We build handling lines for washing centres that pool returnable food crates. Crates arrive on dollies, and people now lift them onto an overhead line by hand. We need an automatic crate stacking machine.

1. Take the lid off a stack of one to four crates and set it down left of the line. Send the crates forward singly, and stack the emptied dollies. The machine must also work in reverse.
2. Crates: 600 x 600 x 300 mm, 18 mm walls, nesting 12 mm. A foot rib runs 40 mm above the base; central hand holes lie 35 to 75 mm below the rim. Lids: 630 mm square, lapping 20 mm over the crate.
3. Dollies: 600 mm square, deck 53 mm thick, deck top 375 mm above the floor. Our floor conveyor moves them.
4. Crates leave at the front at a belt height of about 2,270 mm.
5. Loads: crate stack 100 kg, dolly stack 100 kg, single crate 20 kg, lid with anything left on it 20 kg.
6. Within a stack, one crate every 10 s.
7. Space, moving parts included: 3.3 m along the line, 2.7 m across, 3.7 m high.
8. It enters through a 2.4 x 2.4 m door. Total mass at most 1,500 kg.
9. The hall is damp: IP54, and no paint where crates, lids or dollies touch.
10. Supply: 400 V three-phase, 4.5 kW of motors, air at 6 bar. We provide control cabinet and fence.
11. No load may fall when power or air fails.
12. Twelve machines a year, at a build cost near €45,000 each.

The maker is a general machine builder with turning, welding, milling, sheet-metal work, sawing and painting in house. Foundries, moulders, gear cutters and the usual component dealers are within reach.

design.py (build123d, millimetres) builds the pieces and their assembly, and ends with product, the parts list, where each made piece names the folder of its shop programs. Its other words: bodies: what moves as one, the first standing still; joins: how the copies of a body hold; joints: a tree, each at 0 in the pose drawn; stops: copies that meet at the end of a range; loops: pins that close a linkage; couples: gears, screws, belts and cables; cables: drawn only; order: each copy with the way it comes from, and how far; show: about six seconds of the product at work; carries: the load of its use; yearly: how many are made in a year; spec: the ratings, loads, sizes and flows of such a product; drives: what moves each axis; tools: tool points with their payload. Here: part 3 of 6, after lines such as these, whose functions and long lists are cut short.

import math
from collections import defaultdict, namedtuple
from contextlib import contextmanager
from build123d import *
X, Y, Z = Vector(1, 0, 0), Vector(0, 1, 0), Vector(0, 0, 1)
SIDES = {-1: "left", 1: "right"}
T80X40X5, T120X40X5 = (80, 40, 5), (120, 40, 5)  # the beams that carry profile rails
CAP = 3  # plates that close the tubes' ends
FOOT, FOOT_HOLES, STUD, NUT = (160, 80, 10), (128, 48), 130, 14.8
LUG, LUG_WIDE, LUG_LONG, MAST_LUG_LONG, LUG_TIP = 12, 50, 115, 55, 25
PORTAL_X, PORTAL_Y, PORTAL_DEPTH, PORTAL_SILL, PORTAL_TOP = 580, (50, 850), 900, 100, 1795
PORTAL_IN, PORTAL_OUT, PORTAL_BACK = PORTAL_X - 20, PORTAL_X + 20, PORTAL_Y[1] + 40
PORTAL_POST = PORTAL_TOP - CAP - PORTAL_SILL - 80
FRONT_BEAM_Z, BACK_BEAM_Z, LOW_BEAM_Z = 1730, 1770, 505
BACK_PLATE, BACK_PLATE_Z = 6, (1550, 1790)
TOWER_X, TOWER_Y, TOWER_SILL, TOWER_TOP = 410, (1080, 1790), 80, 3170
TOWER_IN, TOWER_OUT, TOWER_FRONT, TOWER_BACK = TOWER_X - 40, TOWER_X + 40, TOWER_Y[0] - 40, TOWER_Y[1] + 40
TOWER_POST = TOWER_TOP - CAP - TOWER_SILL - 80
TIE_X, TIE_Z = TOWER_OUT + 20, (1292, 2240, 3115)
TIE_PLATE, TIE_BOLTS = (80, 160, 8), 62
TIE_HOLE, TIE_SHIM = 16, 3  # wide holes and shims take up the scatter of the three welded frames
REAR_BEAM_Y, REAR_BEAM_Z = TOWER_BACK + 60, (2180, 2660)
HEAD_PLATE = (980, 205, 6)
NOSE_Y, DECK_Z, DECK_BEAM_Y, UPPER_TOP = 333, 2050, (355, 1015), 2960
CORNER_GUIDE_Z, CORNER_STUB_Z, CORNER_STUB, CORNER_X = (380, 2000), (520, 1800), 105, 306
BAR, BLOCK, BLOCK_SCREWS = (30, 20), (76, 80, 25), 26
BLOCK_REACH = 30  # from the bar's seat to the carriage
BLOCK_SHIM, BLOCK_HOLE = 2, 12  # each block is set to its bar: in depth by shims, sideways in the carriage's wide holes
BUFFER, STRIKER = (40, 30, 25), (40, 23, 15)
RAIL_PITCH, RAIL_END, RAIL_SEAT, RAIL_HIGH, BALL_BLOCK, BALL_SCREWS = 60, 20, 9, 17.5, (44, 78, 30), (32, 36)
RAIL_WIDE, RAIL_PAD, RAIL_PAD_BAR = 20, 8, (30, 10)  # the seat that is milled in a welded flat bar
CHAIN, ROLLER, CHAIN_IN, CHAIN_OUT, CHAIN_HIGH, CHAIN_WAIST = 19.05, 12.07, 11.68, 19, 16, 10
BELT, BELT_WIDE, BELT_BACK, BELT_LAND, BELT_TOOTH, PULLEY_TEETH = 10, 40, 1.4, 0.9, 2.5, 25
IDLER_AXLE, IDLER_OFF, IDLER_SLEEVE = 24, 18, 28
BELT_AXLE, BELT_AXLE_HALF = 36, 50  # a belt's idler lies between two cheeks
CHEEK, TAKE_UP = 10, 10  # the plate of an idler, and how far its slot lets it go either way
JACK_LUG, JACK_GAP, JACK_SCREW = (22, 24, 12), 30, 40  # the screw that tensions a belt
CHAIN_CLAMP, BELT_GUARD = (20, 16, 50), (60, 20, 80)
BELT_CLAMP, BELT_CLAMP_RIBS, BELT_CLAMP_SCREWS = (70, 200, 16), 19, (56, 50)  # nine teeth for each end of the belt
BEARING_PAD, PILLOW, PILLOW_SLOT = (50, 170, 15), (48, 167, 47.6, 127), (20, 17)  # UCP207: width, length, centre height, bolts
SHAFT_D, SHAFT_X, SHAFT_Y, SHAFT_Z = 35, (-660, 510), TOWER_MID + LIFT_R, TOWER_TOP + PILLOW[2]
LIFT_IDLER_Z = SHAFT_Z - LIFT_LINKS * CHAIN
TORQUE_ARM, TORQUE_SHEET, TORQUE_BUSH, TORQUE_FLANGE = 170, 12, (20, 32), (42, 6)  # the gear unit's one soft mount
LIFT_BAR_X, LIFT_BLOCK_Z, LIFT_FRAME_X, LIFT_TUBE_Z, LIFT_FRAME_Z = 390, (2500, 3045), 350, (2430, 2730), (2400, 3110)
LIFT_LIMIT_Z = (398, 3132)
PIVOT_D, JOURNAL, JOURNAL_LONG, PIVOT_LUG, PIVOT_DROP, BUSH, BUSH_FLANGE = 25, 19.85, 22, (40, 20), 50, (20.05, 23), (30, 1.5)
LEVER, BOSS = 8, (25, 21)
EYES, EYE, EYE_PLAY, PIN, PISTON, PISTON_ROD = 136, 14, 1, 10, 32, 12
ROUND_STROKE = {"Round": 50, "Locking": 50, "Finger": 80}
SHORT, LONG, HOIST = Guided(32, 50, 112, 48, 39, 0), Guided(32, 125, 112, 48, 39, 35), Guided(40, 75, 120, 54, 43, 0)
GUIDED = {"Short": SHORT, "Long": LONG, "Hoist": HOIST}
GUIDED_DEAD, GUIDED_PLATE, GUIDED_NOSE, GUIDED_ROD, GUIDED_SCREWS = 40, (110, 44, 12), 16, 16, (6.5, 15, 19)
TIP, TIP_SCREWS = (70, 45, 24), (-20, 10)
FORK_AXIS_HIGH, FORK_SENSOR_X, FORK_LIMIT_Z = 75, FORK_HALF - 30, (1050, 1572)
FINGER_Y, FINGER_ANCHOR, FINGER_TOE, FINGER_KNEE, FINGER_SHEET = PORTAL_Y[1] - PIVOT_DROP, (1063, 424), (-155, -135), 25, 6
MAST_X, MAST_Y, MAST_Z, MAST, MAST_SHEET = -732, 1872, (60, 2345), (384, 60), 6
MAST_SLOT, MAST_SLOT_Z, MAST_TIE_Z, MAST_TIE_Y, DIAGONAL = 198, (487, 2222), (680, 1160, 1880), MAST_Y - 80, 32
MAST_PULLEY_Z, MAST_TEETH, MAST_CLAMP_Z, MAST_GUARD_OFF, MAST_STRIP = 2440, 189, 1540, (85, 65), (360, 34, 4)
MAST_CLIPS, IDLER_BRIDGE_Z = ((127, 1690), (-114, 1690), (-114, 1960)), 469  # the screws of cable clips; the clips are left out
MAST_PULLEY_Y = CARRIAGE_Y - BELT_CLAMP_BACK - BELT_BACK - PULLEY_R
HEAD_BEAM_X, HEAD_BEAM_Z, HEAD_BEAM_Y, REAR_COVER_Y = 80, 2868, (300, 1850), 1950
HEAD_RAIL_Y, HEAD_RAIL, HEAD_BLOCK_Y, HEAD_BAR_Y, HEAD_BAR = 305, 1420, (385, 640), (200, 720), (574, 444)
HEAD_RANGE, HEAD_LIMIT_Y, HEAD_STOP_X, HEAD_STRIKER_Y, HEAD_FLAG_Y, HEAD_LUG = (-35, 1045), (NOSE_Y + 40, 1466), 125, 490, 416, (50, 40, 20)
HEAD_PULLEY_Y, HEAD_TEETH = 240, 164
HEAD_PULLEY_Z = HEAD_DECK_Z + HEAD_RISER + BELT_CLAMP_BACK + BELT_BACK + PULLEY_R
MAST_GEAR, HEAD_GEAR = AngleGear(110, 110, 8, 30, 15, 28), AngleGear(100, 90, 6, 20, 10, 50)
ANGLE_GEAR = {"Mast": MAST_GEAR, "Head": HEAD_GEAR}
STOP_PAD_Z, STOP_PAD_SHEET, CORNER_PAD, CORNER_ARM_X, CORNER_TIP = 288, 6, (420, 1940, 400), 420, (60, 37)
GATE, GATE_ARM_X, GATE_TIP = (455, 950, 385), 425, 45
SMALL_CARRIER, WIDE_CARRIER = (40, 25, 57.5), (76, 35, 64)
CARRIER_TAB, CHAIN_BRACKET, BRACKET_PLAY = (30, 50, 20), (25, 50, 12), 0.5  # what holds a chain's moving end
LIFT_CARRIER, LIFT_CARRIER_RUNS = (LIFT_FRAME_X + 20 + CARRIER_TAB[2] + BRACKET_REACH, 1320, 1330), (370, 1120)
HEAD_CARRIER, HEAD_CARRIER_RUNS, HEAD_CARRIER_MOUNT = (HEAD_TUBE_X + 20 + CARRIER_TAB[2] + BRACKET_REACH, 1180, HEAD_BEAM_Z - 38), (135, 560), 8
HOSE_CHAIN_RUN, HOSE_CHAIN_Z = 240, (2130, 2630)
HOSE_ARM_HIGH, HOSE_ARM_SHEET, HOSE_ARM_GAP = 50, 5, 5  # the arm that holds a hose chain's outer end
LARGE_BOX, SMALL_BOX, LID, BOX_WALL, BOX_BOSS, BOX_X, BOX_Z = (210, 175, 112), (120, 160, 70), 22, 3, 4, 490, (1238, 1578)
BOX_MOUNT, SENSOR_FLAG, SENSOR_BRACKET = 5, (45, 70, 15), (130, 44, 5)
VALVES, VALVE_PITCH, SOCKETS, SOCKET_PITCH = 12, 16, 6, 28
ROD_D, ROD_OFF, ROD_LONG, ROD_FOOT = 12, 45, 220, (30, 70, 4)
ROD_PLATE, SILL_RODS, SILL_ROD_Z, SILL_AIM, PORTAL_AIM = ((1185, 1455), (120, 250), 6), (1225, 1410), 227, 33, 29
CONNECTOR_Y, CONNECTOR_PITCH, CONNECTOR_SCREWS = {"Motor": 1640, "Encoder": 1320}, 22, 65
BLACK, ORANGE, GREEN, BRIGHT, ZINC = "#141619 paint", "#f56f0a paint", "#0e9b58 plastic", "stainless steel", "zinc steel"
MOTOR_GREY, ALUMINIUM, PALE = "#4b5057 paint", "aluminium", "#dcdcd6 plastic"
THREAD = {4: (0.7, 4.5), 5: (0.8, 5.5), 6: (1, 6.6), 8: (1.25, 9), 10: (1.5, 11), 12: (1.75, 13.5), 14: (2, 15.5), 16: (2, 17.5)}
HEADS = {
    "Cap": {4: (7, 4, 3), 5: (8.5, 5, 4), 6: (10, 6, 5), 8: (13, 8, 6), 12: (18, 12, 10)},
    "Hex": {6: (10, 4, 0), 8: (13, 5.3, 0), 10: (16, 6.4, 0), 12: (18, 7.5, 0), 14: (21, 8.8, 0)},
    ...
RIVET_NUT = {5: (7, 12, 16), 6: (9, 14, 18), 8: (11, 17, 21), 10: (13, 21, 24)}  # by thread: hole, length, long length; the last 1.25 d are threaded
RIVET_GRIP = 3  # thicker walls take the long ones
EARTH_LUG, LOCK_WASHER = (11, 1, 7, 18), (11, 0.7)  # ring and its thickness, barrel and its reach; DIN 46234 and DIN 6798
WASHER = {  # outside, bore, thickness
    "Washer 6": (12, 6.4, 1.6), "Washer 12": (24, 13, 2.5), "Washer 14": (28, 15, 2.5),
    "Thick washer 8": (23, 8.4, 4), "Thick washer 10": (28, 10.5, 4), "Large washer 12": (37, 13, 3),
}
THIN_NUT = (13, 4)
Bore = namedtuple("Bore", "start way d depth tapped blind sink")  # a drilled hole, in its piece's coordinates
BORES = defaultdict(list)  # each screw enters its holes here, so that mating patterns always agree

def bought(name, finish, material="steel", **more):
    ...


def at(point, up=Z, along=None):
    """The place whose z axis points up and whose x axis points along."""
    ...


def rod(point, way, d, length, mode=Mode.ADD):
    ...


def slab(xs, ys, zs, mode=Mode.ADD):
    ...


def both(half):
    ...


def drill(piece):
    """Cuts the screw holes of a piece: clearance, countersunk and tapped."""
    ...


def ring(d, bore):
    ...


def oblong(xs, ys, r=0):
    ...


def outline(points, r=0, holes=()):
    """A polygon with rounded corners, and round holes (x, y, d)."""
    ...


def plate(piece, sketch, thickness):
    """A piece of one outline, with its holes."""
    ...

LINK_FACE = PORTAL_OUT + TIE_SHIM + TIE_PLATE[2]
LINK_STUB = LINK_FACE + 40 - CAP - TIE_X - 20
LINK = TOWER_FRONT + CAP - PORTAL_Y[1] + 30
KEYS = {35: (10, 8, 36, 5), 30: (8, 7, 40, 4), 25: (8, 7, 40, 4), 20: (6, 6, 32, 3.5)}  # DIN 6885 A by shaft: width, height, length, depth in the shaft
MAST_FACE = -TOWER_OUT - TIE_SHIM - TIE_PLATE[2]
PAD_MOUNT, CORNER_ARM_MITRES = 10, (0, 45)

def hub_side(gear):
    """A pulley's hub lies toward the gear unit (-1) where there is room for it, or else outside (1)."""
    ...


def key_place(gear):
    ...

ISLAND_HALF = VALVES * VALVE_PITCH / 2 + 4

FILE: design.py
@bought("side bracket for the moving end of an energy chain", "#1b1c1e plastic", "PA6-GF30", grams=20)
def make_chain_bracket():
    """The chain's last link clips onto it; the clip is not drawn"""
    return plate("Chain bracket", oblong(both(CHAIN_BRACKET[0] / 2), both(CHAIN_BRACKET[1] / 2), 2), CHAIN_BRACKET[2])


def lid_screws(size):
    return [(x, y) for x in both(size[0] / 2 - 11) for y in both(size[1] / 2 - 11)]


GLANDS = {LARGE_BOX: [(x, z) for x in range(-60, 61, 24) for z in (30, 60)], SMALL_BOX: [(x, 30) for x in (-24, 0, 24)]}
TERMINALS, MAIN_GLAND = (-18, 22), (45, 42)


def junction_box(piece, size):
    """Open toward z, with M16 glands along its lower side and a rail of terminals inside.
    Its sealing caps over the fixing screws, and the blind plugs in spare glands, are not drawn"""
    w, h, deep = size[0] / 2, size[1] / 2, size[2] - LID
    with BuildPart() as part:
        extrude(oblong(both(w), both(h), 10), deep)
        extrude(Plane.XY.offset(BOX_BOSS) * oblong(both(w - BOX_WALL), both(h - BOX_WALL), 7), deep, mode=Mode.SUBTRACT)
        for x, y in lid_screws(size):
            rod((x, y, 0), Z, 17, deep)
        for x, z in GLANDS[size]:
            rod((x, -h, z), -Y, 19, 22)
            rod((x, -h + 5, z), -Y, 11, 30, Mode.SUBTRACT)
            slab((x - 10, x + 10), TERMINALS, (BOX_BOSS, z + 10))  # terminal blocks
        if size == LARGE_BOX:
            rod((-w, *MAIN_GLAND), -X, 32, 28)
            rod((-w + 5, *MAIN_GLAND), -X, 21, 35, Mode.SUBTRACT)
            slab(both(20), (TERMINALS[1], MAIN_GLAND[0] + 3), (BOX_BOSS, MAIN_GLAND[1] + 12))
        drill(piece)
    return part.part


def box_lid(piece, size):
    w, h = size[0] / 2, size[1] / 2
    with BuildPart() as part:
        extrude(oblong(both(w), both(h), 10), LID)
        fillet(part.faces().sort_by(Axis.Z)[-1].edges(), 3)
        extrude(oblong(both(w - BOX_WALL), both(h - BOX_WALL), 7), LID - BOX_WALL, mode=Mode.SUBTRACT)
        for x, y in lid_screws(size):
            rod((x, y, 0), Z, 17, LID - BOX_WALL)
        drill(piece)
    return part.part


@bought("junction box IP66 210 x 175 with glands and terminals", PALE, "PC", grams=900)
def make_large_box():
    return junction_box("Large box", LARGE_BOX)


@bought("lid of junction box 210 x 175, with gasket", PALE, "PC", grams=180)
def make_large_lid():
    return box_lid("Large lid", LARGE_BOX)


@bought("junction box IP66 120 x 160 with glands and terminals", PALE, "PC", grams=400)
def make_small_box():
    return junction_box("Small box", SMALL_BOX)


@bought("lid of junction box 120 x 160, with gasket", PALE, "PC", grams=90)
def make_small_lid():
    return box_lid("Small lid", SMALL_BOX)


CELL_PLUG = Vector(26, -27, 0)


def photocell(tilt):
    """A clamp on a rod along y, and a cell that looks along x, or by tilt away from y."""
    with BuildPart() as part:
        extrude(Plane.XY.offset(-11) * outline([(14, -11), (66, -11), (66, 22), (40, 34), (14, 34)], 2), 22)
        rod((66, 6, 0), X, 16, 2)
        rod(CELL_PLUG, Y, 12, 16)
    with BuildPart() as clamped:
        add(cell_swivel(tilt) * part.part)
        slab((-11, 20), both(11), both(11))
        rod((0, -11, 0), Y, ROD_D, 22, Mode.SUBTRACT)
    return clamped.part


def cell_swivel(tilt):
    return Pos(14, -11) * Rot(0, 0, -tilt) * Pos(-14, 11)


@bought("diffuse photocell 24 V, background suppression set to 0.4 m, with hood and rod clamp, M12 plug", "#8b8f93 plastic", "PBT-GF30", grams=120)
def make_photocell():
    return photocell(0)


@bought("diffuse photocell 24 V, background suppression set to 0.4 m, with hood and swivel clamp, M12 plug", "#8b8f93 plastic", "PBT-GF30", grams=130)
def make_tilted_photocell():
    return photocell(PORTAL_AIM)


@bought("inductive sensor 24 V, range 8 mm, block 40 x 26 x 12", "#2e6fc0 plastic", "PBT-GF30", grams=30)
def make_proximity_sensor():
    return plate("Proximity sensor", oblong(both(13), both(20), 2), 12)


def hub_socket(row, column):
    return Vector(both(12)[column], (row - (SOCKETS - 1) / 2) * SOCKET_PITCH, 32)


@bought("sensor hub 24 V, twelve M12 sockets", "#8b8f93 plastic", "PBT-GF30", grams=300)
def make_sensor_hub():
    with BuildPart() as part:
        extrude(oblong(both(25), both(SOCKETS * SOCKET_PITCH / 2 + 16), 6), 22)
        with Locations(*(hub_socket(row, column) for row in range(SOCKETS) for column in (0, 1))):
            Cylinder(7, 10, align=(Align.CENTER, Align.CENTER, Align.MAX))
        drill("Sensor hub")
    return part.part


def connector_housing(flange):
    """Takes the plug of a cable from the control cabinet"""
    extrude(oblong(*map(both, flange), 5), 5)
    extrude(oblong(both(22), both(58), 5), 62)
    extrude(Plane.XY.offset(62) * oblong(both(17), both(52), 3), -14, mode=Mode.SUBTRACT)


@bought("supply inlet: heavy-duty connector, size 24 B, keyed, 46 poles 16 A 500 V", "#8b8f93 paint", "aluminium", grams=550)
def make_base_connector():
    with BuildPart() as part:
        connector_housing((36, 62))
        rod((0, 58, 30), Y, 30, 22)
        drill("Base connector")
    return part.part


DRIVE_CABLES = {"Motor": ("Mast", "Lift", "Drum", "Head", "Fork"), "Encoder": ("Mast", "Lift", "Head", "Fork")}


def drive_gland(kind, name):
    """The mouth of the screen gland that takes one motor's cable."""
    names = DRIVE_CABLES[kind]
    return Vector(38, (names.index(name) - (len(names) - 1) / 2) * CONNECTOR_PITCH, 45)


def drive_connector(kind):
    with BuildPart() as part:
        connector_housing((24, CONNECTOR_SCREWS + 8))
        for name in DRIVE_CABLES[kind]:
            rod(drive_gland(kind, name), -X, 18, 16)
        drill(kind + " connector")
    return part.part


@bought("motor inlet: modular EMC connector, size 24 B, keyed, five screened modules 4 + 2 poles 16 A 500 V", "#8b8f93 paint", "aluminium", grams=750)
def make_motor_connector():
    return drive_connector("Motor")


@bought("encoder inlet: modular EMC connector, size 24 B, keyed, four screened modules of 8 poles 24 V", "#8b8f93 paint", "aluminium", grams=650)
def make_encoder_connector():
    return drive_connector("Encoder")


# ---------------------------------------------------------------- Bought: fasteners

def socket(across, top, deep):
    with BuildSketch(Plane.XY.offset(top)) as sketch:
        RegularPolygon(across / 2, 6, major_radius=False)
    extrude(sketch.sketch, -deep, mode=Mode.SUBTRACT)


def make_screw(kind, d, length):
    wide, high, across = HEADS[kind][d]
    r = d / 2
    head = {
        "Cap": [(r, 0), (wide / 2, 0), (wide / 2, high), (0, high)],
        "Button": [(r, 0), (wide / 2, 0), (wide / 2, 0.3 * high), (0.27 * wide, high), (0, high)],
        "Flat": [(r, -high), (wide / 2, 0), (0, 0)],
    }.get(kind, [(r, 0), (0, 0)])
    with BuildPart() as part:
        revolve(Plane.XZ * outline([(0, -length), (r - 0.6, -length), (r, 0.6 - length), *head]), Axis.Z)
        if kind == "Hex":
            with BuildSketch():
                RegularPolygon(wide / 2, 6, major_radius=False)
            extrude(amount=high)
        else:
            socket(across, head[-1][1], 0.4 * d)
    return part.part


def plain_washer(piece):
    with BuildPart() as part:
        extrude(ring(*WASHER[piece][:2]), WASHER[piece][2])
    return part.part


@bought("ISO7089 M6", ZINC)
def make_washer_6():
    return plain_washer("Washer 6")


@bought("serrated lock washer DIN 6798 A 6.4", ZINC)
def make_lock_washer():
    with BuildPart() as part:
        extrude(ring(LOCK_WASHER[0], WASHER["Washer 6"][1]), LOCK_WASHER[1])
    return part.part


@bought("ring terminal DIN 46234 6-6, for the earth wire", ZINC, "copper")
def make_earth_lug():
    """Its barrel, crimped on the wire, points along y."""
    wide, thick, barrel, reach = EARTH_LUG
    with BuildPart() as part:
        with BuildSketch():
            Circle(wide / 2)
            add(oblong(both(barrel / 3), (0, reach)))
            Circle(WASHER["Washer 6"][1] / 2, mode=Mode.SUBTRACT)
        extrude(amount=thick)
        rod((0, reach / 2, barrel / 2 + thick / 2), Y, barrel, reach / 2)
    return part.part


@bought("ISO7089 M12", ZINC)
def make_washer_12():
    return plain_washer("Washer 12")


@bought("ISO7089 M14", ZINC)
def make_washer_14():
    return plain_washer("Washer 14")


@bought("hardened thick washer DIN 6340 M8", ZINC)
def make_thick_washer_8():
    return plain_washer("Thick washer 8")


@bought("hardened thick washer DIN 6340 M10", ZINC)
def make_thick_washer_10():
    return plain_washer("Thick washer 10")


@bought("large washer ISO 7093 M12", ZINC)
def make_large_washer_12():
    return plain_washer("Large washer 12")


def nut(d, across, high):
    with BuildPart() as part:
        with BuildSketch():
            RegularPolygon(across / 2, 6, major_radius=False)
            Circle(d / 2, mode=Mode.SUBTRACT)
        extrude(amount=high)
    return part.part


@bought("ISO4035 M8", ZINC)
def make_lock_nut():
    return nut(8, *THIN_NUT)


def rivet_nut(d, long_grip):
    """Its small head lies flush; the collar that is upset behind the wall is not drawn"""
    wide, long = RIVET_NUT[d][0], RIVET_NUT[d][1 + long_grip]
    r, mouth = wide / 2, long - 1.25 * d
    with BuildPart() as part:
        revolve(Plane.XZ * outline([(r - 0.7, 0), (r + 0.5, 0), (r, 0.5), (r, long), (d / 2, long), (d / 2, mouth), (r - 0.7, mouth)]), Axis.Z)
    return part.part


RIVET_NAME = "blind rivet nut M{}, grip {}, knurled, small countersunk head, A2"


@bought(RIVET_NAME.format(5, "0.5 to 3"), BRIGHT, "stainless steel")
def make_rivet_nut_5():
    return rivet_nut(5, False)


@bought(RIVET_NAME.format(6, "0.5 to 3"), BRIGHT, "stainless steel")
def make_rivet_nut_6():
    return rivet_nut(6, False)


@bought(RIVET_NAME.format(5, "3 to 5.5"), BRIGHT, "stainless steel")
def make_long_rivet_nut_5():
    return rivet_nut(5, True)


@bought(RIVET_NAME.format(6, "3 to 6"), BRIGHT, "stainless steel")
def make_long_rivet_nut_6():
    return rivet_nut(6, True)


@bought(RIVET_NAME.format(8, "3 to 6"), BRIGHT, "stainless steel")
def make_long_rivet_nut_8():
    return rivet_nut(8, True)


@bought(RIVET_NAME.format(10, "3 to 6"), BRIGHT, "stainless steel")
def make_long_rivet_nut_10():
    return rivet_nut(10, True)

@bought("ROD M16x130", ZINC)
def make_foot_stud():
    with BuildPart() as part:
        rod((0, 0, 0), -Z, 16, STUD)
    return part.part


@bought("ISO4032 M16", ZINC)
def make_foot_nut():
    return nut(16, 24, NUT)


# ---------------------------------------------------------------- Placing, fastening and the order of assembly

PLACES, PLACE_OF, BODY_OF = defaultdict(list), {}, {}
JOINS, JOINTS, STOPS, LOOPS, COUPLES, DRIVES, TOOLS, ORDER = [], [], [], [], [], [], [], []
BENCHES, GROUPS, ON_BODY = [ORDER], {}, ["frame"]
LENGTHS = (6, 8, 10, 12, 16, 20, 25, 30, 35, 40, 45, 50, 55, 60, 65, 70, 80, 90, 100, 110, 120, 130)


def listed(vector):
    return [round(v, 4) for v in vector]


def flat(middle, along, across, thickness):
    """The place of a plate whose mid plane lies at middle, with its x along and its y across."""
    up = along.cross(across)
    return at(Vector(middle) - up * (thickness / 2), up, along)


def laid(start, run, up):
    """The place whose y axis runs along a rail or rod."""
    return at(start, up, run.cross(up))


def spot(copy, *point):
    """Where a point of a copy lies in the machine."""
    return (PLACE_OF[copy] * Pos(*point)).position


def heading(copy, way):
    return spot(copy, *way) - spot(copy, 0, 0, 0)


def step(names, come, travel, then=()):
    """then: further moves on the way out, where a straight one doesn't lead into the open."""
    way = {"path": [listed(move) for move in (come * round(travel), *then)]} if then else {"from": listed(come), "travel": round(travel)}
    BENCHES[-1].append({"put": names, **way} if BENCHES[-1] else {"put": names})


def enter(piece, place, body=None):
    PLACES[piece].append(place)
    copy = f"{piece}-{len(PLACES[piece])}"
    PLACE_OF[copy], BODY_OF[copy] = place, body or ON_BODY[-1]
    return copy


def put(piece, place, come=Z, travel=60, weld=(), body=None, then=()):
    copy = enter(piece, place, body)
    step([copy], come, travel, then)
    JOINS.extend([copy, other, "weld"] for other in weld)  # MIG on steel, TIG on stainless
    return copy


def put_unit(fixed, moving, come, travel=60):
    """The two parts of a bought unit, each as (piece, place, body)."""
    copies = [enter(*fixed), enter(*moving)]
    step(copies, come, travel)
    return copies


def put_loop(piece, place):
    """A chain or belt, led round its wheels and joined there."""
    copy = enter(piece, place, "frame")
    BENCHES[-1].append({"put": [copy], "in_place": "threaded"})
    return copy


@contextmanager
def bench(name, come=Z, travel=100, then=()):
    """What is built aside, and then brought in as one."""
    BENCHES.append([])
    yield
    GROUPS["@" + name] = BENCHES.pop()
    ORDER.append({"group": name, "steps": GROUPS["@" + name]})
    if BENCHES[-1] is ORDER and not any("put" in entry for entry in ORDER):
        ORDER.append({"put": ["@" + name]})
    else:
        step(["@" + name], come, travel, then)


@contextmanager
def moving(body):
    ON_BODY.append(body)
    yield
    ON_BODY.pop()


def bore(copy, point, way, d, depth, tapped=False, blind=False, sink=0):
    back = PLACE_OF[copy].inverse()
    start, end = ((back * Pos(p)).position for p in (point, point + way * depth))
    bores = BORES[copy.rpartition("-")[0]]
    if not any(b.d == d and (b.start + b.way * (b.depth / 2) - (start + end) / 2).length < 0.01 for b in bores):
        bores.append(Bore(Vector(listed(start)), (end - start).normalized(), d, depth, tapped, blind, sink))


def brings(entry, copy):
    """Whether a step brings a copy in, alone or in a group."""
    return any(name == copy or any(brings(inner, copy) for inner in GROUPS.get(name, ())) for name in entry.get("put", ()))


def rivet_nuts(d, points, way, host, wall, cover, then):
    """Crimps rivet nuts into a wall, ahead of the step that brings the cover onto it. Gives their length."""
    (wide, short, longer), steps = RIVET_NUT[d], BENCHES[-1]
    piece, long = (f"Long rivet nut {d}", longer) if wall > RIVET_GRIP else (f"Rivet nut {d}", short)
    nuts = [enter(piece, at(point, way), BODY_OF[host]) for point in points]
    for point, copy in zip(points, nuts):
        bore(host, point, way, wide, wall, sink=wide + 1)
        bore(copy, point + way * (long - 1.25 * d), way, d, 1.25 * d, True)
        JOINS.append([copy, host, "crimp"])
    host_at, cover_at = (next((k for k, entry in enumerate(steps) if brings(entry, copy)), -1) for copy in (host, cover))
    step(nuts, -way, long + 2, then)
    if host_at > cover_at:
        GROUPS[steps[host_at]["put"][0]].append(steps.pop())
    else:
        steps.insert(cover_at, steps.pop())
    return long


def screws(kind, d, points, way, through, into, blind=False, sunk=0, length=None, lead=0, then=(), washer=None):
    """Screws from points on the first face along way: through (copy, thickness, and the hole if it is a wide one) in turn, into the tapped (copy, thickness).
    A wall that is thinner than the screw gets rivet nuts. All screws are set with medium thread lock."""
    points, (tapped, deep) = [Vector(point) for point in points], into
    if washer:
        through = [(None, WASHER[washer][2]), *through]
        points = [point - way * WASHER[washer][2] for point in points]
        step([enter(washer, at(point, way), BODY_OF[tapped]) for point in points], -way, 10, then)
    stack, thin = sum(layer[1] for layer in through), deep < d
    engaged = deep if blind else min(deep, 1.25 * d)
    if thin:
        cover = next(layer[0] for layer in through if layer[0])
        engaged = rivet_nuts(d, [point + way * stack for point in points], way, tapped, deep, cover, then) - 0.25 * d
    if length is None:
        reach = stack - sunk + engaged
        length = max(n for n in LENGTHS if n < reach) if blind else min(n for n in LENGTHS if n > reach - 0.01)
    copies = []
    for point in points:
        copies.append(enter(f"{kind} screw M{d}x{length}", at(point + way * sunk, -way), BODY_OF[tapped]))
        if sunk:
            bore(through[0][0], point, way, HEADS[kind][d][0] + 1, sunk)
        for k, (copy, thickness, *wide) in enumerate(through):
            if copy:
                bore(copy, point, way, max([THREAD[d][1], *wide]), thickness, sink=HEADS[kind][d][0] * (kind == "Flat" and k == 0))
            point += way * thickness
        if not thin:
            bore(tapped, point, way, d, deep, True, blind)
    step(copies, -way, length + sunk + lead + 2, then)


def screws_in_tube(d, points, way, near, far, further, into, **more):
    """Cap screws that pass access holes in near, and bear on a tube's far wall: far is the tube, its width and its wall."""
    tube_copy, wide, wall = far
    starts = []
    for point in map(Vector, points):
        for copy, thickness in near:
            bore(copy, point, way, HEADS["Cap"][d][0] + 2, thickness)
            point += way * thickness
        bore(tube_copy, point, way, HEADS["Cap"][d][0] + 2, wall)
        bore(tube_copy, point + way * wide, -way, THREAD[d][1], wall)
        starts.append(point + way * (wide - wall))
    screws("Cap", d, starts, way, [(tube_copy, wall), *further], into, lead=wide + sum(t for _, t in near), **more)


def set_screw(hub, d, z, shaft, outside):
    """Through a hub's side, square to its keyway, onto the shaft."""
    way, length = heading(hub, -Y), d + 2
    bore(hub, spot(hub, 0, outside / 2, z), way, d, (outside - shaft) / 2 + 2, True)
    step([enter(f"Set screw M{d}x{length}", at(spot(hub, 0, shaft / 2 + length, z), -way), BODY_OF[hub])], -way, outside / 2)


def fit_key(d, centre, axis, side, body, piece=None):
    wide, _, _, deep = KEYS[d]
    return put(piece or f"Key {wide}", at(centre + side * (d / 2 - deep), side, axis), side, 10, body=body)


def close(piece, copy, length, ends=(0, 1)):
    """Welds caps on a tube's ends."""
    for end in ends:
        out = heading(copy, Z) * (2 * end - 1)
        put(piece, at(spot(copy, 0, 0, end * length), out, heading(copy, X)), out, 10, [copy])


def joint(kind, name, on, point, axis, span=None, ends=()):
    JOINTS.append({"name": name, "type": kind, "on": on, "moves": name, "at": listed(point), "axis": listed(axis), **({"range": listed(span)} if span else {})})
    STOPS.extend({"joint": name, "at": round(end, 4), "between": list(pair)} for end, pair in zip(span or (), ends))


def drive(name, by, rated, speed, peak=1.0, brake=False):
    DRIVES.append({"joint": name, "by": list(by), "rated": round(rated), "peak": round(rated * peak), "speed": speed, "brake": brake})


def motor_pull(kilowatts, ratio, radius):
    """N at a wheel's pitch radius, from a four-pole motor and gearing that loses a tenth."""
    return 9550 * kilowatts / 1440 * ratio * 0.9 / (radius / 1000)


AIR = 0.6  # N/mm2


def thrust(piston, piston_rod=0):
    return AIR * math.pi * (piston ** 2 - piston_rod ** 2) / 4


def belt_drive(slide, wheel, ratio, anchor, pulley, belt):
    COUPLES.append({"follows": wheel, "drive": slide, "ratio": round(ratio, 5), "between": [anchor, pulley], "belt": belt})


def belt_idler(wheel, driver, idler, pulley, belt):
    COUPLES.append({"follows": wheel, "drive": driver, "ratio": 1, "between": [idler, pulley], "belt": belt})


# ---------------------------------------------------------------- Groups that recur

FEET = []


def foot_lug(piece, point, out, under, come=-Z):
    put(piece, at(Vector(point) - Z * LUG, Z, out), come, 20, [under])
    return Vector(point)


def foot(point, along):
    """A stud, screwed into a floor plate and welded; two nuts clamp the frame's lug at its height."""
    floor = Vector(point.X, point.Y, 0)
    with bench(f"foot {len(FEET) + 1}", -Z, 70):
        FEET.append(put("Foot plate", at(floor, Z, along)))
        bore(FEET[-1], floor + Z * FOOT[2], -Z, 16, FOOT[2], True)
        put("Foot stud", at(floor + Z * (STUD + 0.5)), Z, 15, FEET[-1:])
        put("Foot nut", at(point - Z * (LUG + NUT)), Z, STUD - point.Z + 30)
    put("Foot nut", at(point), Z, STUD - point.Z + 5)


def buffer(point, up, run, seat, wall, then=()):
    copy = put("Buffer", laid(point, run, up), up, 30)
    screws("Cap", 8, [point + up * BUFFER[2]], -up, [(copy, BUFFER[2])], (seat, wall), sunk=9, then=then)
    return copy


def guide_bar(piece, point, up, zs, post, then=()):
    """A stainless bar on a post, with a buffer under it."""
    bar = put(piece, at(point + up * (BAR[1] / 2) + Z * zs[0], Z, Z.cross(up)), up, 20)
    count = round((zs[1] - zs[0]) / 300)
    heights = [zs[0] + 30 + k * (zs[1] - zs[0] - 60) / count for k in range(count + 1)]
    screws("Flat", 6, [point + up * BAR[1] + Z * z for z in heights], -up, [(bar, BAR[1])], (post, 4), then=then)
    return buffer(point + Z * (zs[0] - BUFFER[1] / 2), up, Z, post, 4)


def tie_screws(tie_plate, point, way, post, come):
    """A tie plate on its shim, with point on the post's face."""
    shim = put("Tie shim", laid(point, Z, -way), come, TIE_PLATE[0])
    points = [point - way * (TIE_SHIM + TIE_PLATE[2]) + Z * z for z in both(TIE_BOLTS)]
    screws("Hex", 10, points, way, [(tie_plate, TIE_PLATE[2], TIE_HOLE), (shim, TIE_SHIM, TIE_HOLE)], (post, 4), washer="Thick washer 10")


def slide_block(point, up, carrier, thickness, come, travel, then=()):
    """point lies on the bar's seat, and up leads from there to the carriage."""
    back = point + up * (BLOCK_REACH - BLOCK_SHIM)
    with bench(f"slide block {len(PLACES['Slide block']) + 1}", come, travel, then):
        block = put("Slide block", laid(back, Z, -up))
        inserts = [put("Block insert", at(spot(block, x, 0, 0), -up), -up, BLOCK[2] + 5) for x in both(BLOCK_SCREWS)]
        shim = put("Block shim", laid(back, Z, up), up, 10)
    for insert in inserts:
        JOINS.append([insert, block, "press"])
        through = [(carrier, thickness, BLOCK_HOLE), (shim, BLOCK_SHIM)]
        screws("Cap", 8, [spot(insert, 0, 0, -BLOCK_SHIM - thickness)], -up, through, (insert, BLOCK[2]), length=35, washer="Thick washer 8")
    return block


def rail_seat(piece, start, run, up, length, beam, wall):
    """A pad on a beam, with start on the rail's seat. Under each thread, a hole in the beam lets drill and tap run out."""
    for u in range(RAIL_END, length, RAIL_PITCH):
        bore(beam, start + run * u - up * RAIL_PAD, -up, THREAD[6][1], wall)
    return put(piece, laid(start - up * RAIL_PAD, run, up), up, 20, [beam])


def rail(piece, start, run, up, length, seat, wall):
    copy = put(piece, laid(start, run, up), up, 30)
    points = [start + up * RAIL_HIGH + run * u for u in range(RAIL_END, length, RAIL_PITCH)]
    screws("Cap", 5, points, -up, [(copy, RAIL_HIGH)], (seat, wall), sunk=RAIL_HIGH - RAIL_SEAT, length=16)
    return copy


def block_screws(block, carrier, thickness):
    points = [spot(block, x, y, BALL_BLOCK[2] + thickness) for x in both(BALL_SCREWS[0] / 2) for y in both(BALL_SCREWS[1] / 2)]
    screws("Cap", 5, points, heading(block, -Z), [(carrier, thickness)], (block, 8), blind=True)


def tip(place, seat, thickness):
    copy = put("Tip", place, (place * Pos(Z)).position - place.position, 10)
    screws("Flat", 6, [spot(copy, x, 0, TIP[2]) for x in TIP_SCREWS], heading(copy, -Z), [(copy, TIP[2])], (seat, thickness), length=30)
    return copy


def pivot_lugs(name, shaft, length, up, body):
    """Pushes a bushed lug on each journal of a shaft."""
    lugs = []
    for end in (0, 1):
        out = heading(shaft, Z) * (2 * end - 1)
        place = at(spot(shaft, 0, 0, end * length) + out * (BUSH_FLANGE[1] + 0.5), out, up.cross(out))
        with bench(f"{name} lug {end + 1}", out, 25), moving(body):
            lugs.append(put("Pivot lug", place))
            JOINS.append([put("Bush", place, -out, 25), lugs[-1], "press"])
    return lugs


def lug_screws(lugs, carrier, wide, wall):
    for lug in lugs:
        points = [spot(lug, x, PIVOT_DROP + wide, PIVOT_LUG[1] / 2) for x in both(8)]
        screws_in_tube(6, points, heading(lug, -Y), [], (carrier, wide, wall), [], (lug, 17), blind=True, length=16)


EYE_SIDE = EYE / 2 + EYE_PLAY


def boss(piece, anchor, side, seat):
    """A tapped boss that reaches from its seat, on that side of a cylinder's eye, to the eye."""
    return put(piece, at(anchor + side * (EYE_SIDE + BOSS[1]), -side), -side, 15, [seat])


def swing_cylinder(name, kind, anchor, pin, axis, come, anchor_boss, arm, pivot, speed):
    """A round cylinder on two shoulder screws, between a boss and a lever. It is rated by the stroke that opens the joint."""
    stroke, way = ROUND_STROKE[kind], (pin - anchor).normalized()
    out = (pin - anchor).length - EYES - stroke
    barrel, piston_rod = unit = put_unit((kind + " cylinder", at(anchor, way, axis), name + " barrel"), (kind + " cylinder rod", at(pin, way, axis), name + " rod"), come, 35)
    for point, seat, thickness in ((anchor, anchor_boss, BOSS[1]), (pin, arm, LEVER)):
        side = axis * math.copysign(1, (spot(seat, 0, 0, thickness / 2) - point).dot(axis))
        put("Shoulder screw", at(point + side * EYE_SIDE, -side), -side, 28, body=BODY_OF[seat])
        bore(seat, point + side * EYE_SIDE, side, 8, thickness, True)
    put("Lock nut", at(pin + side * (EYE_SIDE + LEVER), side), side, 8, body=name)
    joint("hinge", name + " barrel", BODY_OF[anchor_boss], anchor, axis)
    joint("slide", name + " rod", name + " barrel", pin, way, (-out, stroke - out), [(piston_rod, barrel)] * 2)
    LOOPS.append({"between": [name + " rod", name], "at": listed(pin), "axis": listed(axis)})
    drive(name, unit, thrust(PISTON, PISTON_ROD * (out > stroke / 2)) * abs((pin - pivot).cross(way).dot(axis)) / 1000, speed, brake=kind == "Locking")


def guided_cylinder(name, size, front, way, toward, mount, thickness, out=0, hand=1, pulls=False):
    """A guided cylinder on a plate that lies toward its side. out: how far it stands extended; hand: the side of its ports; pulls: it works by retracting."""
    piston, stroke, _, thick, _, _ = GUIDED[size]
    across, on = toward.cross(way) * hand, BODY_OF[mount]
    body, rods = unit = put_unit((size + " guided cylinder", at(front, way, across), on), (size + " guided rods", at(front + way * (GUIDED_NOSE + out), way, across), name), -toward, 40)
    points = [spot(body, x, -hand * thick / 2, z) for x in both(piston / 2 + GUIDED_SCREWS[0]) for z in (-GUIDED_SCREWS[1], GUIDED_SCREWS[1] - stroke - GUIDED_DEAD)]
    screws("Cap", 6, points, toward, [(body, thick)], (mount, thickness), length=max(n for n in LENGTHS if n < thick + thickness))
    joint("slide", name, on, front, way, (-out, stroke - out), [(rods, body)] * 2)
    drive(name, unit, thrust(piston, GUIDED_ROD * pulls), 200)
    return rods


def on_rods(rods, copy, thickness, then=()):
    screws("Cap", 8, [spot(rods, x, 0, thickness) for x in both(GUIDED_SCREWS[2])], heading(rods, -Z), [(copy, thickness)], (rods, GUIDED_PLATE[2]), then=then)


def angle_motor(name, centre, out, motor_way, seat):
    """A right-angle gear motor, screwed through its housing to a plate, and its pulley at centre. Gives the unit and the pulley."""
    gear, body = ANGLE_GEAR[name], name.lower() + " pulley"
    place = at(centre - out * (gear.plate + gear.off), out, motor_way)
    housing, shaft = unit = put_unit((name + " motor", place, "frame"), (name + " motor output", place, body), -out, 100)
    points = [spot(housing, x, y, -gear.thick) for x in both(20) for y in both(36)]
    screws("Cap", gear.screws, points, out, [(housing, gear.thick)], (seat, gear.plate))
    fit_key(gear.shaft, spot(shaft, 0, 0, key_place(gear)), out, motor_way, body)
    pulley = put(name + " pulley", at(centre, out, motor_way), out, 75, body=body)
    set_screw(pulley, 6, 33 * hub_side(gear), gear.shaft, gear.shaft + 26)
    joint("hinge", body, "frame", centre, X)
    return unit, pulley


def idler(piece, name, centre, sides, off, come, then=lambda side: [side * 15]):
    """An idler whose sleeve is screwed to a slotted plate on each of the sides, off from its middle."""
    place = at(centre, -sides[0], Y)
    sleeve, wheel = put_unit((piece + " sleeve", place, "frame"), (piece, place, name), come, 100)
    for side in sides:
        with bench(f"{name} screw {SIDES[side.X]}", side, 13, then(side)):
            screws("Hex", 12, [centre + side * (off + CHEEK)], -side, [(None, CHEEK)], (sleeve, 18), blind=True, length=25, washer="Washer 12")
    joint("hinge", name, "frame", centre, X)
    return wheel


def belt_guard(point, seat, thickness):
    """Reaches across the mast's belt from point, on the plate to its right."""
    guard = put("Belt guard", at(point, -X, Y), Y, 80)
    for x in both(20):
        screws("Cap", 6, [spot(guard, x, 0, BELT_GUARD[2])], X, [(guard, BELT_GUARD[2])], (seat, thickness), washer="Washer 6")


def jack_lug(point, out, way, seat, piece="Jack lug"):
    """Stands on a plate, beside the axle that meets it at point; its screw pushes along way."""
    return put(piece, at(point + out * (JACK_LUG[0] / 2) - way * (JACK_GAP + JACK_LUG[2]), way, out), out, 10, [seat])


def jack_screw(lug, axle, then=()):
    way = heading(lug, Z)
    bore(lug, spot(lug, 0, 0, 0), way, 8, JACK_LUG[2], True)
    with bench(f"screw of {lug.lower()}", -way, JACK_SCREW, then):
        put(f"Hex screw M8x{JACK_SCREW}", at(spot(lug, 0, 0, JACK_LUG[2] + JACK_GAP - axle / 2 - JACK_SCREW), -way))
        put("Lock nut", at(spot(lug, 0, 0, 0), -way), way, JACK_SCREW)


def chain_anchor(point, out, seat, thickness):
    back, front, _ = CHAIN_CLAMP
    copy = put("Chain anchor", at(point, out, Y), out, 20)
    screws("Cap", 8, [point + out * front + Y * y for y in both(17)], -out, [(copy, back + front)], (seat, thickness))
    return copy


def belt_clamp_screws(clamp, through):
    stack = sum(t for _, t in through)
    points = [spot(clamp, x, y, -stack) for x in both(BELT_CLAMP_SCREWS[0] / 2) for u in (0.5, 1.5) for y in both(u * BELT_CLAMP_SCREWS[1])]
    screws("Cap", 6, points, heading(clamp, Z), through, (clamp, BELT_CLAMP[2]))


def energy_chain_screws(copy, size, run, seat, thickness, then=(), length=None, end=-1):
    """Through the bracket at the fixed end (-1) or at the other (1)."""
    _, high, r = size
    points = [spot(copy, high / 2 + end * r, run - u, 0) for u in (12, 38)]
    screws("Button", 5, points, heading(copy, -X), [(copy, high)], (seat, thickness), sunk=high - 4, length=length, then=then)


def junction(size_name, size, point, out, mount, xs):
    box = put(size_name + " box", laid(point, Z, out), out, 30)
    screws("Cap", 4, [spot(box, x, y, BOX_BOSS) for x in xs for y in both(size[1] / 2 - 35)], -out, [(box, BOX_BOSS)], (mount, BOX_MOUNT), length=8)
    lid = put(size_name + " lid", laid(point + out * (size[2] - LID), Z, out), out, 30)
    screws("Cap", 4, [spot(lid, x, y, LID) for x, y in lid_screws(size)], -out, [(lid, LID)], (box, 14), blind=True, sunk=4)
    return box


def earth_stud(point, up, run, seat, wall):
    """A screw on a bare spot of the frame, with the wire's lug under a lock washer. Gives the mouth of the lug's barrel."""
    _, thick, barrel, reach = EARTH_LUG
    lug = put("Earth lug", laid(point, run, up), up, 10)
    put("Lock washer", at(point + up * thick, up), up, 10)
    screws("Hex", 6, [point + up * (thick + LOCK_WASHER[1])], -up, [(None, LOCK_WASHER[1]), (lug, thick)], (seat, wall))
    return spot(lug, 0, reach, barrel / 2 + thick / 2)


def sensor_rod(point, up, run, look, seat, wall, cell=170, then=(), piece="Photocell"):
    with bench(f"sensor rod {len(PLACES['Sensor rod']) + 1}", up, 30, then):
        base = put("Rod foot", laid(point, run, up))
        stem = put("Sensor rod", laid(point + up * ROD_FOOT[2], run, up), up, 10, [base])
        photocell = put(piece, at(spot(stem, 0, cell, ROD_OFF), look.cross(run), look), run, ROD_LONG - cell + 30)
    screws("Hex", 6, [point + up * ROD_FOOT[2] + run * u for u in both(24)], -up, [(base, ROD_FOOT[2])], (seat, wall), then=then)
    JOINS.append([photocell, stem, "clamp"])
    return photocell


def screwed_on(piece, point, up, run, seat, wall, d, reach, thickness, sunk=0, then=()):
    """A small unit on two screws, at reach to either side."""
    copy = put(piece, laid(point, run, up), up, 15, then=then)
    screws("Cap", d, [point + up * thickness + reach * s for s in SIDES], -up, [(copy, thickness)], (seat, wall), sunk=sunk, then=then)
    return copy


def proximity_sensor(point, up, run, seat, wall, then=()):
    return screwed_on("Proximity sensor", point, up, run, seat, wall, 4, run * 12, 12, 4, then)


def chain_bracket(point, up, run, seat, thickness):
    """Holds the moving end of an energy chain."""
    return screwed_on("Chain bracket", point, up, run, seat, thickness, 5, run * 13, CHAIN_BRACKET[2], 6)


def valve_island(point, up, run, seat, wall):
    return screwed_on("Valve island", point, up, run, seat, wall, 6, run * (ISLAND_HALF + 9), 10)


def hanging_chain(point, out, post, piece, run, come):
    """An energy chain whose fixed run lies on a post."""
    _, high, r = SMALL_CARRIER
    chain = put(piece, at(point + out * (r + high / 2), out.cross(Z), out), come, 30)
    energy_chain_screws(chain, SMALL_CARRIER, run, post, 4)
    return chain


def hose_chain(point, out, beside, post, arm):
    """A hanging chain that is pushed sideways over its arm, and screwed on at both ends."""
    chain = hanging_chain(point, out, post, "Hose chain", HOSE_CHAIN_RUN, -beside)
    energy_chain_screws(chain, SMALL_CARRIER, HOSE_CHAIN_RUN, arm, HOSE_ARM_SHEET, end=1)
    return chain


# ---------------------------------------------------------------- The tower, welded as one

POSTS, TIES, SILLS, PADS, LINKS, HANGERS, LINK_PLATES, UPPER_POSTS, HEAD_BEAMS, HALF_BEAMS, HEAD_PADS, PAD_MOUNTS, STUBS = ({} for _ in range(13))
TOWER_FEET, REAR_BEAMS, DECK_BEAMS, BOX_MOUNTS, HEAD_JACKS = [], [], [], [], []
TIE_LONG = TOWER_BACK - TOWER_FRONT - 2 * CAP
HEAD_UNDERSIDE = HEAD_BEAM_Z - 40
HEAD_SEAT, HEAD_PULLEY_AT = HEAD_UNDERSIDE - RAIL_PAD, Vector(0, HEAD_PULLEY_Y, HEAD_PULLEY_Z)
HEAD_IDLER_AT = HEAD_PULLEY_AT + Y * (HEAD_TEETH * BELT)
HEAD_BUFFER_Y = (HEAD_STRIKER_Y + HEAD_RANGE[0] - BUFFER[0] / 2, HEAD_STRIKER_Y + STRIKER[2] + HEAD_RANGE[1] + BUFFER[0] / 2)
HOSE_ARMS, HOSE_CHAIN_AT = {}, {  # by post: where the chain's bend begins, the way out from the post, and the side on which its arm stands
    **{(s, "rear"): (Vector(s * TOWER_OUT, TOWER_Y[1] + 10, HOSE_CHAIN_Z[1]), X * s, -Y) for s in SIDES},
    (1, "front"): (Vector(TOWER_X + 15, TOWER_FRONT, HOSE_CHAIN_Z[0]), -Y, -X),
}


def corner_pad_frame(s):
    """The front of a corner pad's cylinder, the way it pushes, and the side on which its plate lies."""
    return Vector(s * CORNER_PAD[0], *CORNER_PAD[1:]), Vector(-s, -1, 0).normalized(), Vector(s, -1, 0).normalized()


def gate_frame(s):
    return Vector(s * GATE[0], *GATE[1:]), -X * s, Y


def pad_mount(front, way, toward, arm):
    return put("Corner pad mount", flat(front + toward * (LONG.thick + PAD_MOUNT) / 2, Z, -way, PAD_MOUNT), -toward, weld=[arm])


with bench("tower"):
    REAR_SILL = put("Tower rear sill", at((-TOWER_IN, TOWER_Y[1], TOWER_SILL + 40), X))
    for s, side in SIDES.items():
        SILLS[s] = put("Tower sill", at((s * TOWER_X, TOWER_FRONT + CAP, TOWER_SILL + 40), Y), X * s, weld=[REAR_SILL])
        close("Cap 80x80", SILLS[s], TIE_LONG)
        for y, where in zip(TOWER_Y, ("front", "rear")):
            POSTS[s, where] = put(f"{side} {where} post".capitalize(), at((s * TOWER_X, y, TOWER_SILL + 80)), weld=[SILLS[s]])
            close("Cap 80x80", POSTS[s, where], TOWER_POST, [1])
            TOWER_FEET.append(foot_lug("Foot lug", (s * (TOWER_OUT + 40), y, TOWER_SILL), X * s, SILLS[s]))
        pair = [POSTS[s, "front"], POSTS[s, "rear"]]
        for z in TIE_Z:
            TIES[s, z] = put("Duct tie" if s < 0 and z < TIE_Z[2] else "Side tie", at((s * TIE_X, TOWER_FRONT + CAP, z), Y, Z), X * s, weld=pair)
            close("Cap 80x40", TIES[s, z], TIE_LONG)
        PADS[s] = put("Bearing pad", at((s * TIE_X, SHAFT_Y, TOWER_TOP - BEARING_PAD[2])), weld=[TIES[s, TIE_Z[2]]])
        put("Lift idler cheek", flat((s * (TOWER_X - IDLER_OFF - CHEEK / 2), SHAFT_Y, LIFT_IDLER_Z), Y, Z, CHEEK), weld=[SILLS[s]])
        hanger_y = LIFT_CARRIER[1] - SMALL_CARRIER[2] - SMALL_CARRIER[1] / 2
        HANGERS[s] = put("Carrier hanger", at((s * TOWER_OUT, hanger_y, TIE_Z[0] + 200), Z * s, X * s), -X * s, weld=[TIES[s, TIE_Z[0]]])
        stub = put("Link stub", at((s * (TIE_X + 20), TOWER_FRONT + CAP + 20, TIE_Z[0]), X * s, Z), X * s, weld=[TIES[s, TIE_Z[0]]])
        close("Cap 80x40", stub, LINK_STUB, [1])
        link = LINKS[s] = put("Portal link", at((s * (LINK_FACE + 20), TOWER_FRONT + CAP, TIE_Z[0]), -Y, Z), -Y, weld=[stub])
        close("Cap 80x40", link, LINK, [1])
        LINK_PLATES[s] = put("Tie plate", flat((s * (LINK_FACE - TIE_PLATE[2] / 2), PORTAL_Y[1], TIE_Z[0]), Y, Z, TIE_PLATE[2]), -X * s, weld=[link])
        for z in CORNER_STUB_Z:
            STUBS[s, z] = put("Guide stub", at((s * TOWER_IN, TOWER_Y[0], z), -X * s), -X * s, weld=[pair[0]])
        arm = put("Corner pad arm", at((s * CORNER_ARM_X, TOWER_BACK, CORNER_PAD[2]), Y, X * s), Y, weld=[pair[1]])
        PAD_MOUNTS["corner pad", s] = pad_mount(*corner_pad_frame(s), arm)
        arm = put("Gate arm", at((s * GATE_ARM_X, TOWER_FRONT, GATE[2]), -Y), -Y, weld=[pair[0]])
        PAD_MOUNTS["gate", s] = pad_mount(*gate_frame(s), arm)
    TORQUE_PLATE = put("Torque plate", flat((-TIE_X - 20 - TORQUE_SHEET / 2, SHAFT_Y, SHAFT_Z), Y, Z, TORQUE_SHEET), -X, weld=[TIES[-1, TIE_Z[2]]])
    place = flat((-TOWER_OUT - SENSOR_BRACKET[2] / 2, TOWER_Y[0], LIFT_LIMIT_Z[0]), Y, Z, SENSOR_BRACKET[2])
    LIFT_SENSOR_SEAT = put("Sensor bracket", place, -X, weld=[POSTS[-1, "front"]])
    ROD_SEAT = put("Rod plate", at((-TOWER_OUT - ROD_PLATE[2], 0, 0), X, Y), -X, weld=[SILLS[-1]])
    STOP_MOUNT = put("Stop pad mount", flat((0, TOWER_BACK + 5, STOP_PAD_Z), X, Z, 10), Y, weld=[REAR_SILL])
    for z in REAR_BEAM_Z:
        stubs = [put("Rear beam stub", at((s * TOWER_X, TOWER_BACK, z), Y, Z), Y, weld=[POSTS[s, "rear"]]) for s in SIDES]
        REAR_BEAMS.append(put("Rear beam", at((CAP - TOWER_OUT, REAR_BEAM_Y, z), X, Z), Y, weld=stubs))
        close("Cap 60x40", REAR_BEAMS[-1], 2 * (TOWER_OUT - CAP))
    for z in BOX_Z:
        BOX_MOUNTS.append(put("Box mount", at((BOX_X, TOWER_BACK, z), X, Y), Y, weld=[POSTS[1, "rear"]]))
    for post, (point, out, beside) in HOSE_CHAIN_AT.items():
        place = at(point + Z * (HOSE_CHAIN_RUN - HOSE_ARM_HIGH / 2), out.cross(beside), out)
        HOSE_ARMS[post] = put("Hose chain arm", place, out, weld=[POSTS[post]])
    # The cantilever that carries conveyor and head
    deck = [put("Deck side beam", at((s * TOWER_X, TOWER_FRONT, DECK_Z - 60), -Y, Z), -Y, weld=[POSTS[s, "front"]]) for s in SIDES]
    for y in DECK_BEAM_Y:
        DECK_BEAMS.append(put("Deck cross beam", at((20 - TOWER_X, y, DECK_Z - 60), X, Z), Z, 130, deck))
    for s, beam in zip(SIDES, deck):
        close("Cap 120x40", beam, TOWER_FRONT - NOSE_Y, [1])
        UPPER_POSTS[s] = put("Upper post", at((s * TOWER_X, NOSE_Y + 40, DECK_Z), Z, Y), weld=[beam])
        close("Cap 80x40", UPPER_POSTS[s], UPPER_TOP - CAP - DECK_Z, [1])
        put("Upper side rail", at((s * TOWER_X, NOSE_Y + 80, UPPER_TOP - 45), Y, Z), X * s, weld=[UPPER_POSTS[s], POSTS[s, "front"]])
    # The head's gantry is welded and milled on its own, and then welded in at its six ends, far from the rails
    with bench("head gantry", Z, 400):
        HEAD_BEAMS[-1] = put("Head beam", at((-HEAD_BEAM_X, HEAD_BEAM_Y[0], HEAD_BEAM_Z), Y, Z))
        top = [put("Top cross beam", at((-TOWER_IN, y, HEAD_BEAM_Z + 80), X, Z), weld=[HEAD_BEAMS[-1]]) for y in TOWER_Y]
        HEAD_BEAMS[1] = put("Head beam", at((HEAD_BEAM_X, HEAD_BEAM_Y[0], HEAD_BEAM_Z), Y, Z), -Z, weld=top)
        for s, beam in HEAD_BEAMS.items():
            HALF_BEAMS[s] = put("Upper half beam", at((s * (HEAD_BEAM_X + 20), NOSE_Y + 40, HEAD_BEAM_Z), X * s, Z), X * s, weld=[beam])
            HEAD_PADS[s] = rail_seat("Head rail pad", Vector(s * HEAD_BEAM_X, HEAD_RAIL_Y, HEAD_SEAT), Y, -Z, HEAD_RAIL, beam, T80X40X5[2])
            seat = put("Head idler plate", flat(HEAD_IDLER_AT + X * (s * (BELT_AXLE_HALF + CHEEK / 2)), Y, Z, CHEEK), -Z, 90, [beam])
            HEAD_JACKS.append(jack_lug(HEAD_IDLER_AT + X * (s * BELT_AXLE_HALF), -X * s, Y, seat))
        HEAD_MOTOR_PLATE = put("Head motor plate", flat(HEAD_PULLEY_AT - X * (HEAD_GEAR.off + HEAD_GEAR.plate / 2), Y, Z, HEAD_GEAR.plate), -Z, 90, [HEAD_BEAMS[-1]])
        HEAD_LUGS = [put("Buffer lug", at((-HEAD_STOP_X, y, HEAD_UNDERSIDE)), -X, weld=[HEAD_BEAMS[-1]]) for y in HEAD_BUFFER_Y]
        HEAD_SENSOR_SEAT = put("Sensor lug", at((HEAD_STOP_X, HEAD_LIMIT_Y[1], HEAD_UNDERSIDE)), X, weld=[HEAD_BEAMS[1]])
        place = at((HEAD_CARRIER[0], HEAD_CARRIER[1] - HEAD_CARRIER_RUNS[0], HEAD_BEAM_Z + 40 - HEAD_CARRIER_MOUNT))
        HEAD_CHAIN_SEAT = put("Head carrier mount", place, -Z, weld=top[:1])
    for s in SIDES:
        JOINS.append([HALF_BEAMS[s], UPPER_POSTS[s], "weld"])
        JOINS.extend([beam, POSTS[s, where], "weld"] for beam, where in zip(top, ("front", "rear")))
    put("Head plate", flat((0, TOWER_BACK + HEAD_PLATE[2] / 2, TOWER_TOP), X, Z, HEAD_PLATE[2]), Y, weld=[POSTS[s, "rear"] for s in SIDES])
for point in TOWER_FEET:
    foot(point, X)


# ---------------------------------------------------------------- A8: the floor pads and gates

rods = guided_cylinder("stop pad", "Short", Vector(0, TOWER_BACK + 10 + SHORT.thick / 2, STOP_PAD_Z), Z, -Y, STOP_MOUNT, 10, SHORT.stroke)
with moving("stop pad"):
    top = spot(rods, 0, 0, 0)
    pad = put("Stop pad", at(top, X, Y))
    on_rods(rods, pad, STOP_PAD_SHEET)
    bar = put("Stop pad bar", at(top + Vector(-95, -52, -10), X, Z), -Y, 20)
    screws("Flat", 6, [top + Vector(x, -59, -20) for x in both(65)], Y, [(bar, 14)], (pad, STOP_PAD_SHEET))
for s, side in SIDES.items():
    name, (front, way, toward) = f"corner pad {side}", corner_pad_frame(s)
    rods = guided_cylinder(name, "Long", front, way, toward, PAD_MOUNTS["corner pad", s], PAD_MOUNT, LONG.stroke * (s > 0))
    root = spot(rods, 0, 0, 8)
    with bench(name, way, 30, [Z * 150, Y * 300]), moving(name):
        base = put("Corner pad plate", PLACE_OF[rods])
        finger = put("Corner pad finger", flat(root, -X * s, -Y, 8), way, 20, [base])
    on_rods(rods, base, 8, [way * 120, Z * 150, Y * 400])
    with moving(name):
        tip(at(root + Vector(-s * CORNER_TIP[0], -CORNER_TIP[1], 4), Z, -X * s), finger, 8)
for s, side in SIDES.items():
    name, (front, way, toward) = f"gate {side}", gate_frame(s)
    rods = guided_cylinder(name, "Long", front, way, toward, PAD_MOUNTS["gate", s], PAD_MOUNT, LONG.stroke * (s > 0), s)
    with bench(name, way, 30, [-Z * 250]), moving(name):
        base = put("Corner pad plate", PLACE_OF[rods])
        finger = put("Gate finger", at(spot(rods, -GUIDED_PLATE[0] / 2, 0, 8), Z, way), way, 20, [base])
    on_rods(rods, base, 8, [way * 80, -Z * 250])
    with moving(name):
        tip(at(spot(finger, GATE_TIP, 0, 8), Z, way), finger, 8)


# ---------------------------------------------------------------- The portal, welded, and bolted to the tower's links

PORTAL_POSTS, PORTAL_FEET, TOP_RAILS = {}, [], {}
FINGER_EYE_X = -IDLER_OFF - CHEEK - BOSS[1] - EYE_SIDE

with bench("portal", -Y, 120):
    LOW_BEAM = put("Portal low beam", at((-PORTAL_IN, PORTAL_Y[1] + 20, LOW_BEAM_Z), X, Z))
    for s in SIDES:
        rear = PORTAL_POSTS[s, "rear"] = put("Portal rear post", at((s * PORTAL_X, PORTAL_Y[1], PORTAL_SILL + 80), Z, Y * s), X * s, weld=[LOW_BEAM])
        sill = put("Portal sill", at((s * PORTAL_X, CAP, PORTAL_SILL + 40), Y, Z), -Z, weld=[rear])
        close("Cap 80x40", sill, PORTAL_DEPTH - 2 * CAP)
        front = PORTAL_POSTS[s, "front"] = put("Portal front post", at((s * PORTAL_X, PORTAL_Y[0], PORTAL_SILL + 80), Z, Y * s), weld=[sill])
        TOP_RAILS[s] = put("Portal top rail", at((s * PORTAL_X, PORTAL_Y[0] + 40, PORTAL_TOP - CAP - 40), Y, Z), X * s, weld=[front, rear])
        for post in (front, rear):
            close("Cap 80x40", post, PORTAL_POST, [1])
        for y, out in ((-28, -Y), (PORTAL_DEPTH + 34, Y)):
            PORTAL_FEET.append(foot_lug("Foot lug", (s * PORTAL_X, y, PORTAL_SILL), out, sill))
        put("Beam gusset", flat((s * PORTAL_IN, PORTAL_Y[1] + 20, LOW_BEAM_Z - 50), X * s, Z, 6), -Z, weld=[LOW_BEAM])
    FRONT_BEAM = put("Portal front beam", at((-PORTAL_IN, PORTAL_Y[0], FRONT_BEAM_Z), X, Z), Z, 120, [PORTAL_POSTS[s, "front"] for s in SIDES])
    BACK_BEAM = put("Portal back beam", at((-PORTAL_IN, PORTAL_Y[1] + 20, BACK_BEAM_Z), X), Z, 60, [PORTAL_POSTS[s, "rear"] for s in SIDES])
    BACK_WALL = put("Portal back plate", flat((0, PORTAL_BACK + BACK_PLATE / 2, BACK_PLATE_Z[0]), X, Z, BACK_PLATE), Y, weld=[BACK_BEAM, *(PORTAL_POSTS[s, "rear"] for s in SIDES)])
    FORK_CHEEK = put("Fork idler cheek", flat((-IDLER_OFF - CHEEK / 2, PORTAL_BACK, LOW_BEAM_Z), Y, Z, CHEEK), Y, weld=[LOW_BEAM])
    FINGER_BOSS = boss("Finger boss", Vector(FINGER_EYE_X, *FINGER_ANCHOR), X, FORK_CHEEK)
    place = flat((PORTAL_X, PORTAL_BACK + SENSOR_BRACKET[2] / 2, FORK_LIMIT_Z[0]), -X, Z, SENSOR_BRACKET[2])
    FORK_SENSOR_SEAT = put("Sensor bracket", place, Y, weld=[PORTAL_POSTS[1, "rear"]])
    SMALL_MOUNTS = [
        put("Small box mount", flat((PORTAL_IN - BOX_MOUNT / 2, 620, 1620), Y, Z, BOX_MOUNT), -X, weld=[TOP_RAILS[1]]),
        put("Small box mount", flat((PORTAL_OUT + BOX_MOUNT / 2, PORTAL_Y[0] + 20, 372), Y, Z, BOX_MOUNT), X, weld=[PORTAL_POSTS[1, "front"]]),
    ]
for s in SIDES:
    tie_screws(LINK_PLATES[s], Vector(s * PORTAL_OUT, PORTAL_Y[1], TIE_Z[0]), -X * s, PORTAL_POSTS[s, "rear"], -Y)
for point in PORTAL_FEET:
    foot(point, X)


# ---------------------------------------------------------------- The mast, welded, and bolted to the tower's left posts

MAST_FEET, MAST_TIES, MAST_JACKS, MAST_PLATES, MAST_CHEEKS = [], [], [], {}, {}
MAST_PULLEY_AT = Vector(MAST_X, MAST_PULLEY_Y, MAST_PULLEY_Z)
MAST_IDLER_AT = MAST_PULLEY_AT - Z * (MAST_TEETH * BELT)
with bench("mast", -X, 60):
    MAST_COPY = put("Mast", at((MAST_X, MAST_Y, MAST_Z[0])))
    MAST_MOTOR_PLATE = put("Mast motor plate", flat(MAST_PULLEY_AT + X * (MAST_GEAR.off + MAST_GEAR.plate / 2), Y, Z, MAST_GEAR.plate), -Y, 110, [MAST_COPY])
    for s, piece in zip(SIDES, ("Mast idler cheek", "Mast idler plate")):
        MAST_CHEEKS[s] = put(piece, flat(MAST_IDLER_AT + X * (s * (BELT_AXLE_HALF + CHEEK / 2)), Y, Z, CHEEK), -Y, 110, [MAST_COPY])
        MAST_JACKS.append(jack_lug(MAST_IDLER_AT + X * (s * BELT_AXLE_HALF), -X * s, -Z, MAST_CHEEKS[s]))
    bridge = put("Idler bridge", laid((MAST_X, MAST_Y - MAST_SHEET, IDLER_BRIDGE_Z), Z, -Y), -Y, weld=MAST_CHEEKS.values())
    screws("Hex", 8, [(MAST_X, MAST_Y, IDLER_BRIDGE_Z)], -Y, [(MAST_COPY, MAST_SHEET)], (bridge, 12), washer="Thick washer 8")
    for x in both(115):
        MAST_FEET.append(foot_lug("Mast lug", (MAST_X + x, MAST_Y - MAST_SHEET - MAST_LUG_LONG + LUG_TIP, TOWER_SILL), -Y, MAST_COPY))
    slant = math.radians(DIAGONAL)
    for z in MAST_TIE_Z:
        MAST_TIES.append(put("Mast tie", at((MAST_FACE, MAST_TIE_Y, z), -X), -Y, weld=[MAST_COPY]))
        place = at((MAST_FACE, TOWER_Y[0], z), Vector(-math.sin(slant), math.cos(slant), 0), Vector(-math.cos(slant), -math.sin(slant), 0))
        diagonal = put("Mast diagonal", place, -Y, weld=[MAST_TIES[-1]])
        for y, where, end in zip(TOWER_Y, ("front", "rear"), (diagonal, MAST_TIES[-1])):
            MAST_PLATES[where, y, z] = put("Tie plate", flat((MAST_FACE + TIE_PLATE[2] / 2, y, z), Y, Z, TIE_PLATE[2]), X, weld=[end])
for (where, y, z), copy in MAST_PLATES.items():
    tie_screws(copy, Vector(-TOWER_OUT, y, z), X, POSTS[-1, where], Y if where == "rear" else -Y)
for point in MAST_FEET:
    foot(point, Y)


# ---------------------------------------------------------------- A1: the chain lift

LIFT_BLOCKS, LIFT_BUFFERS, LIFT_ANCHORS, LIFT_CARRIERS = {}, {}, {}, {}
LIFT_FACES = {"front": (TOWER_Y[0] + 40, Y), "rear": (TOWER_Y[1] - 40, -Y)}
LIFT_ANCHOR_Z = SHAFT_Z - CHAIN * round((SHAFT_Z - LIFT_TUBE_Z[1]) / CHAIN)
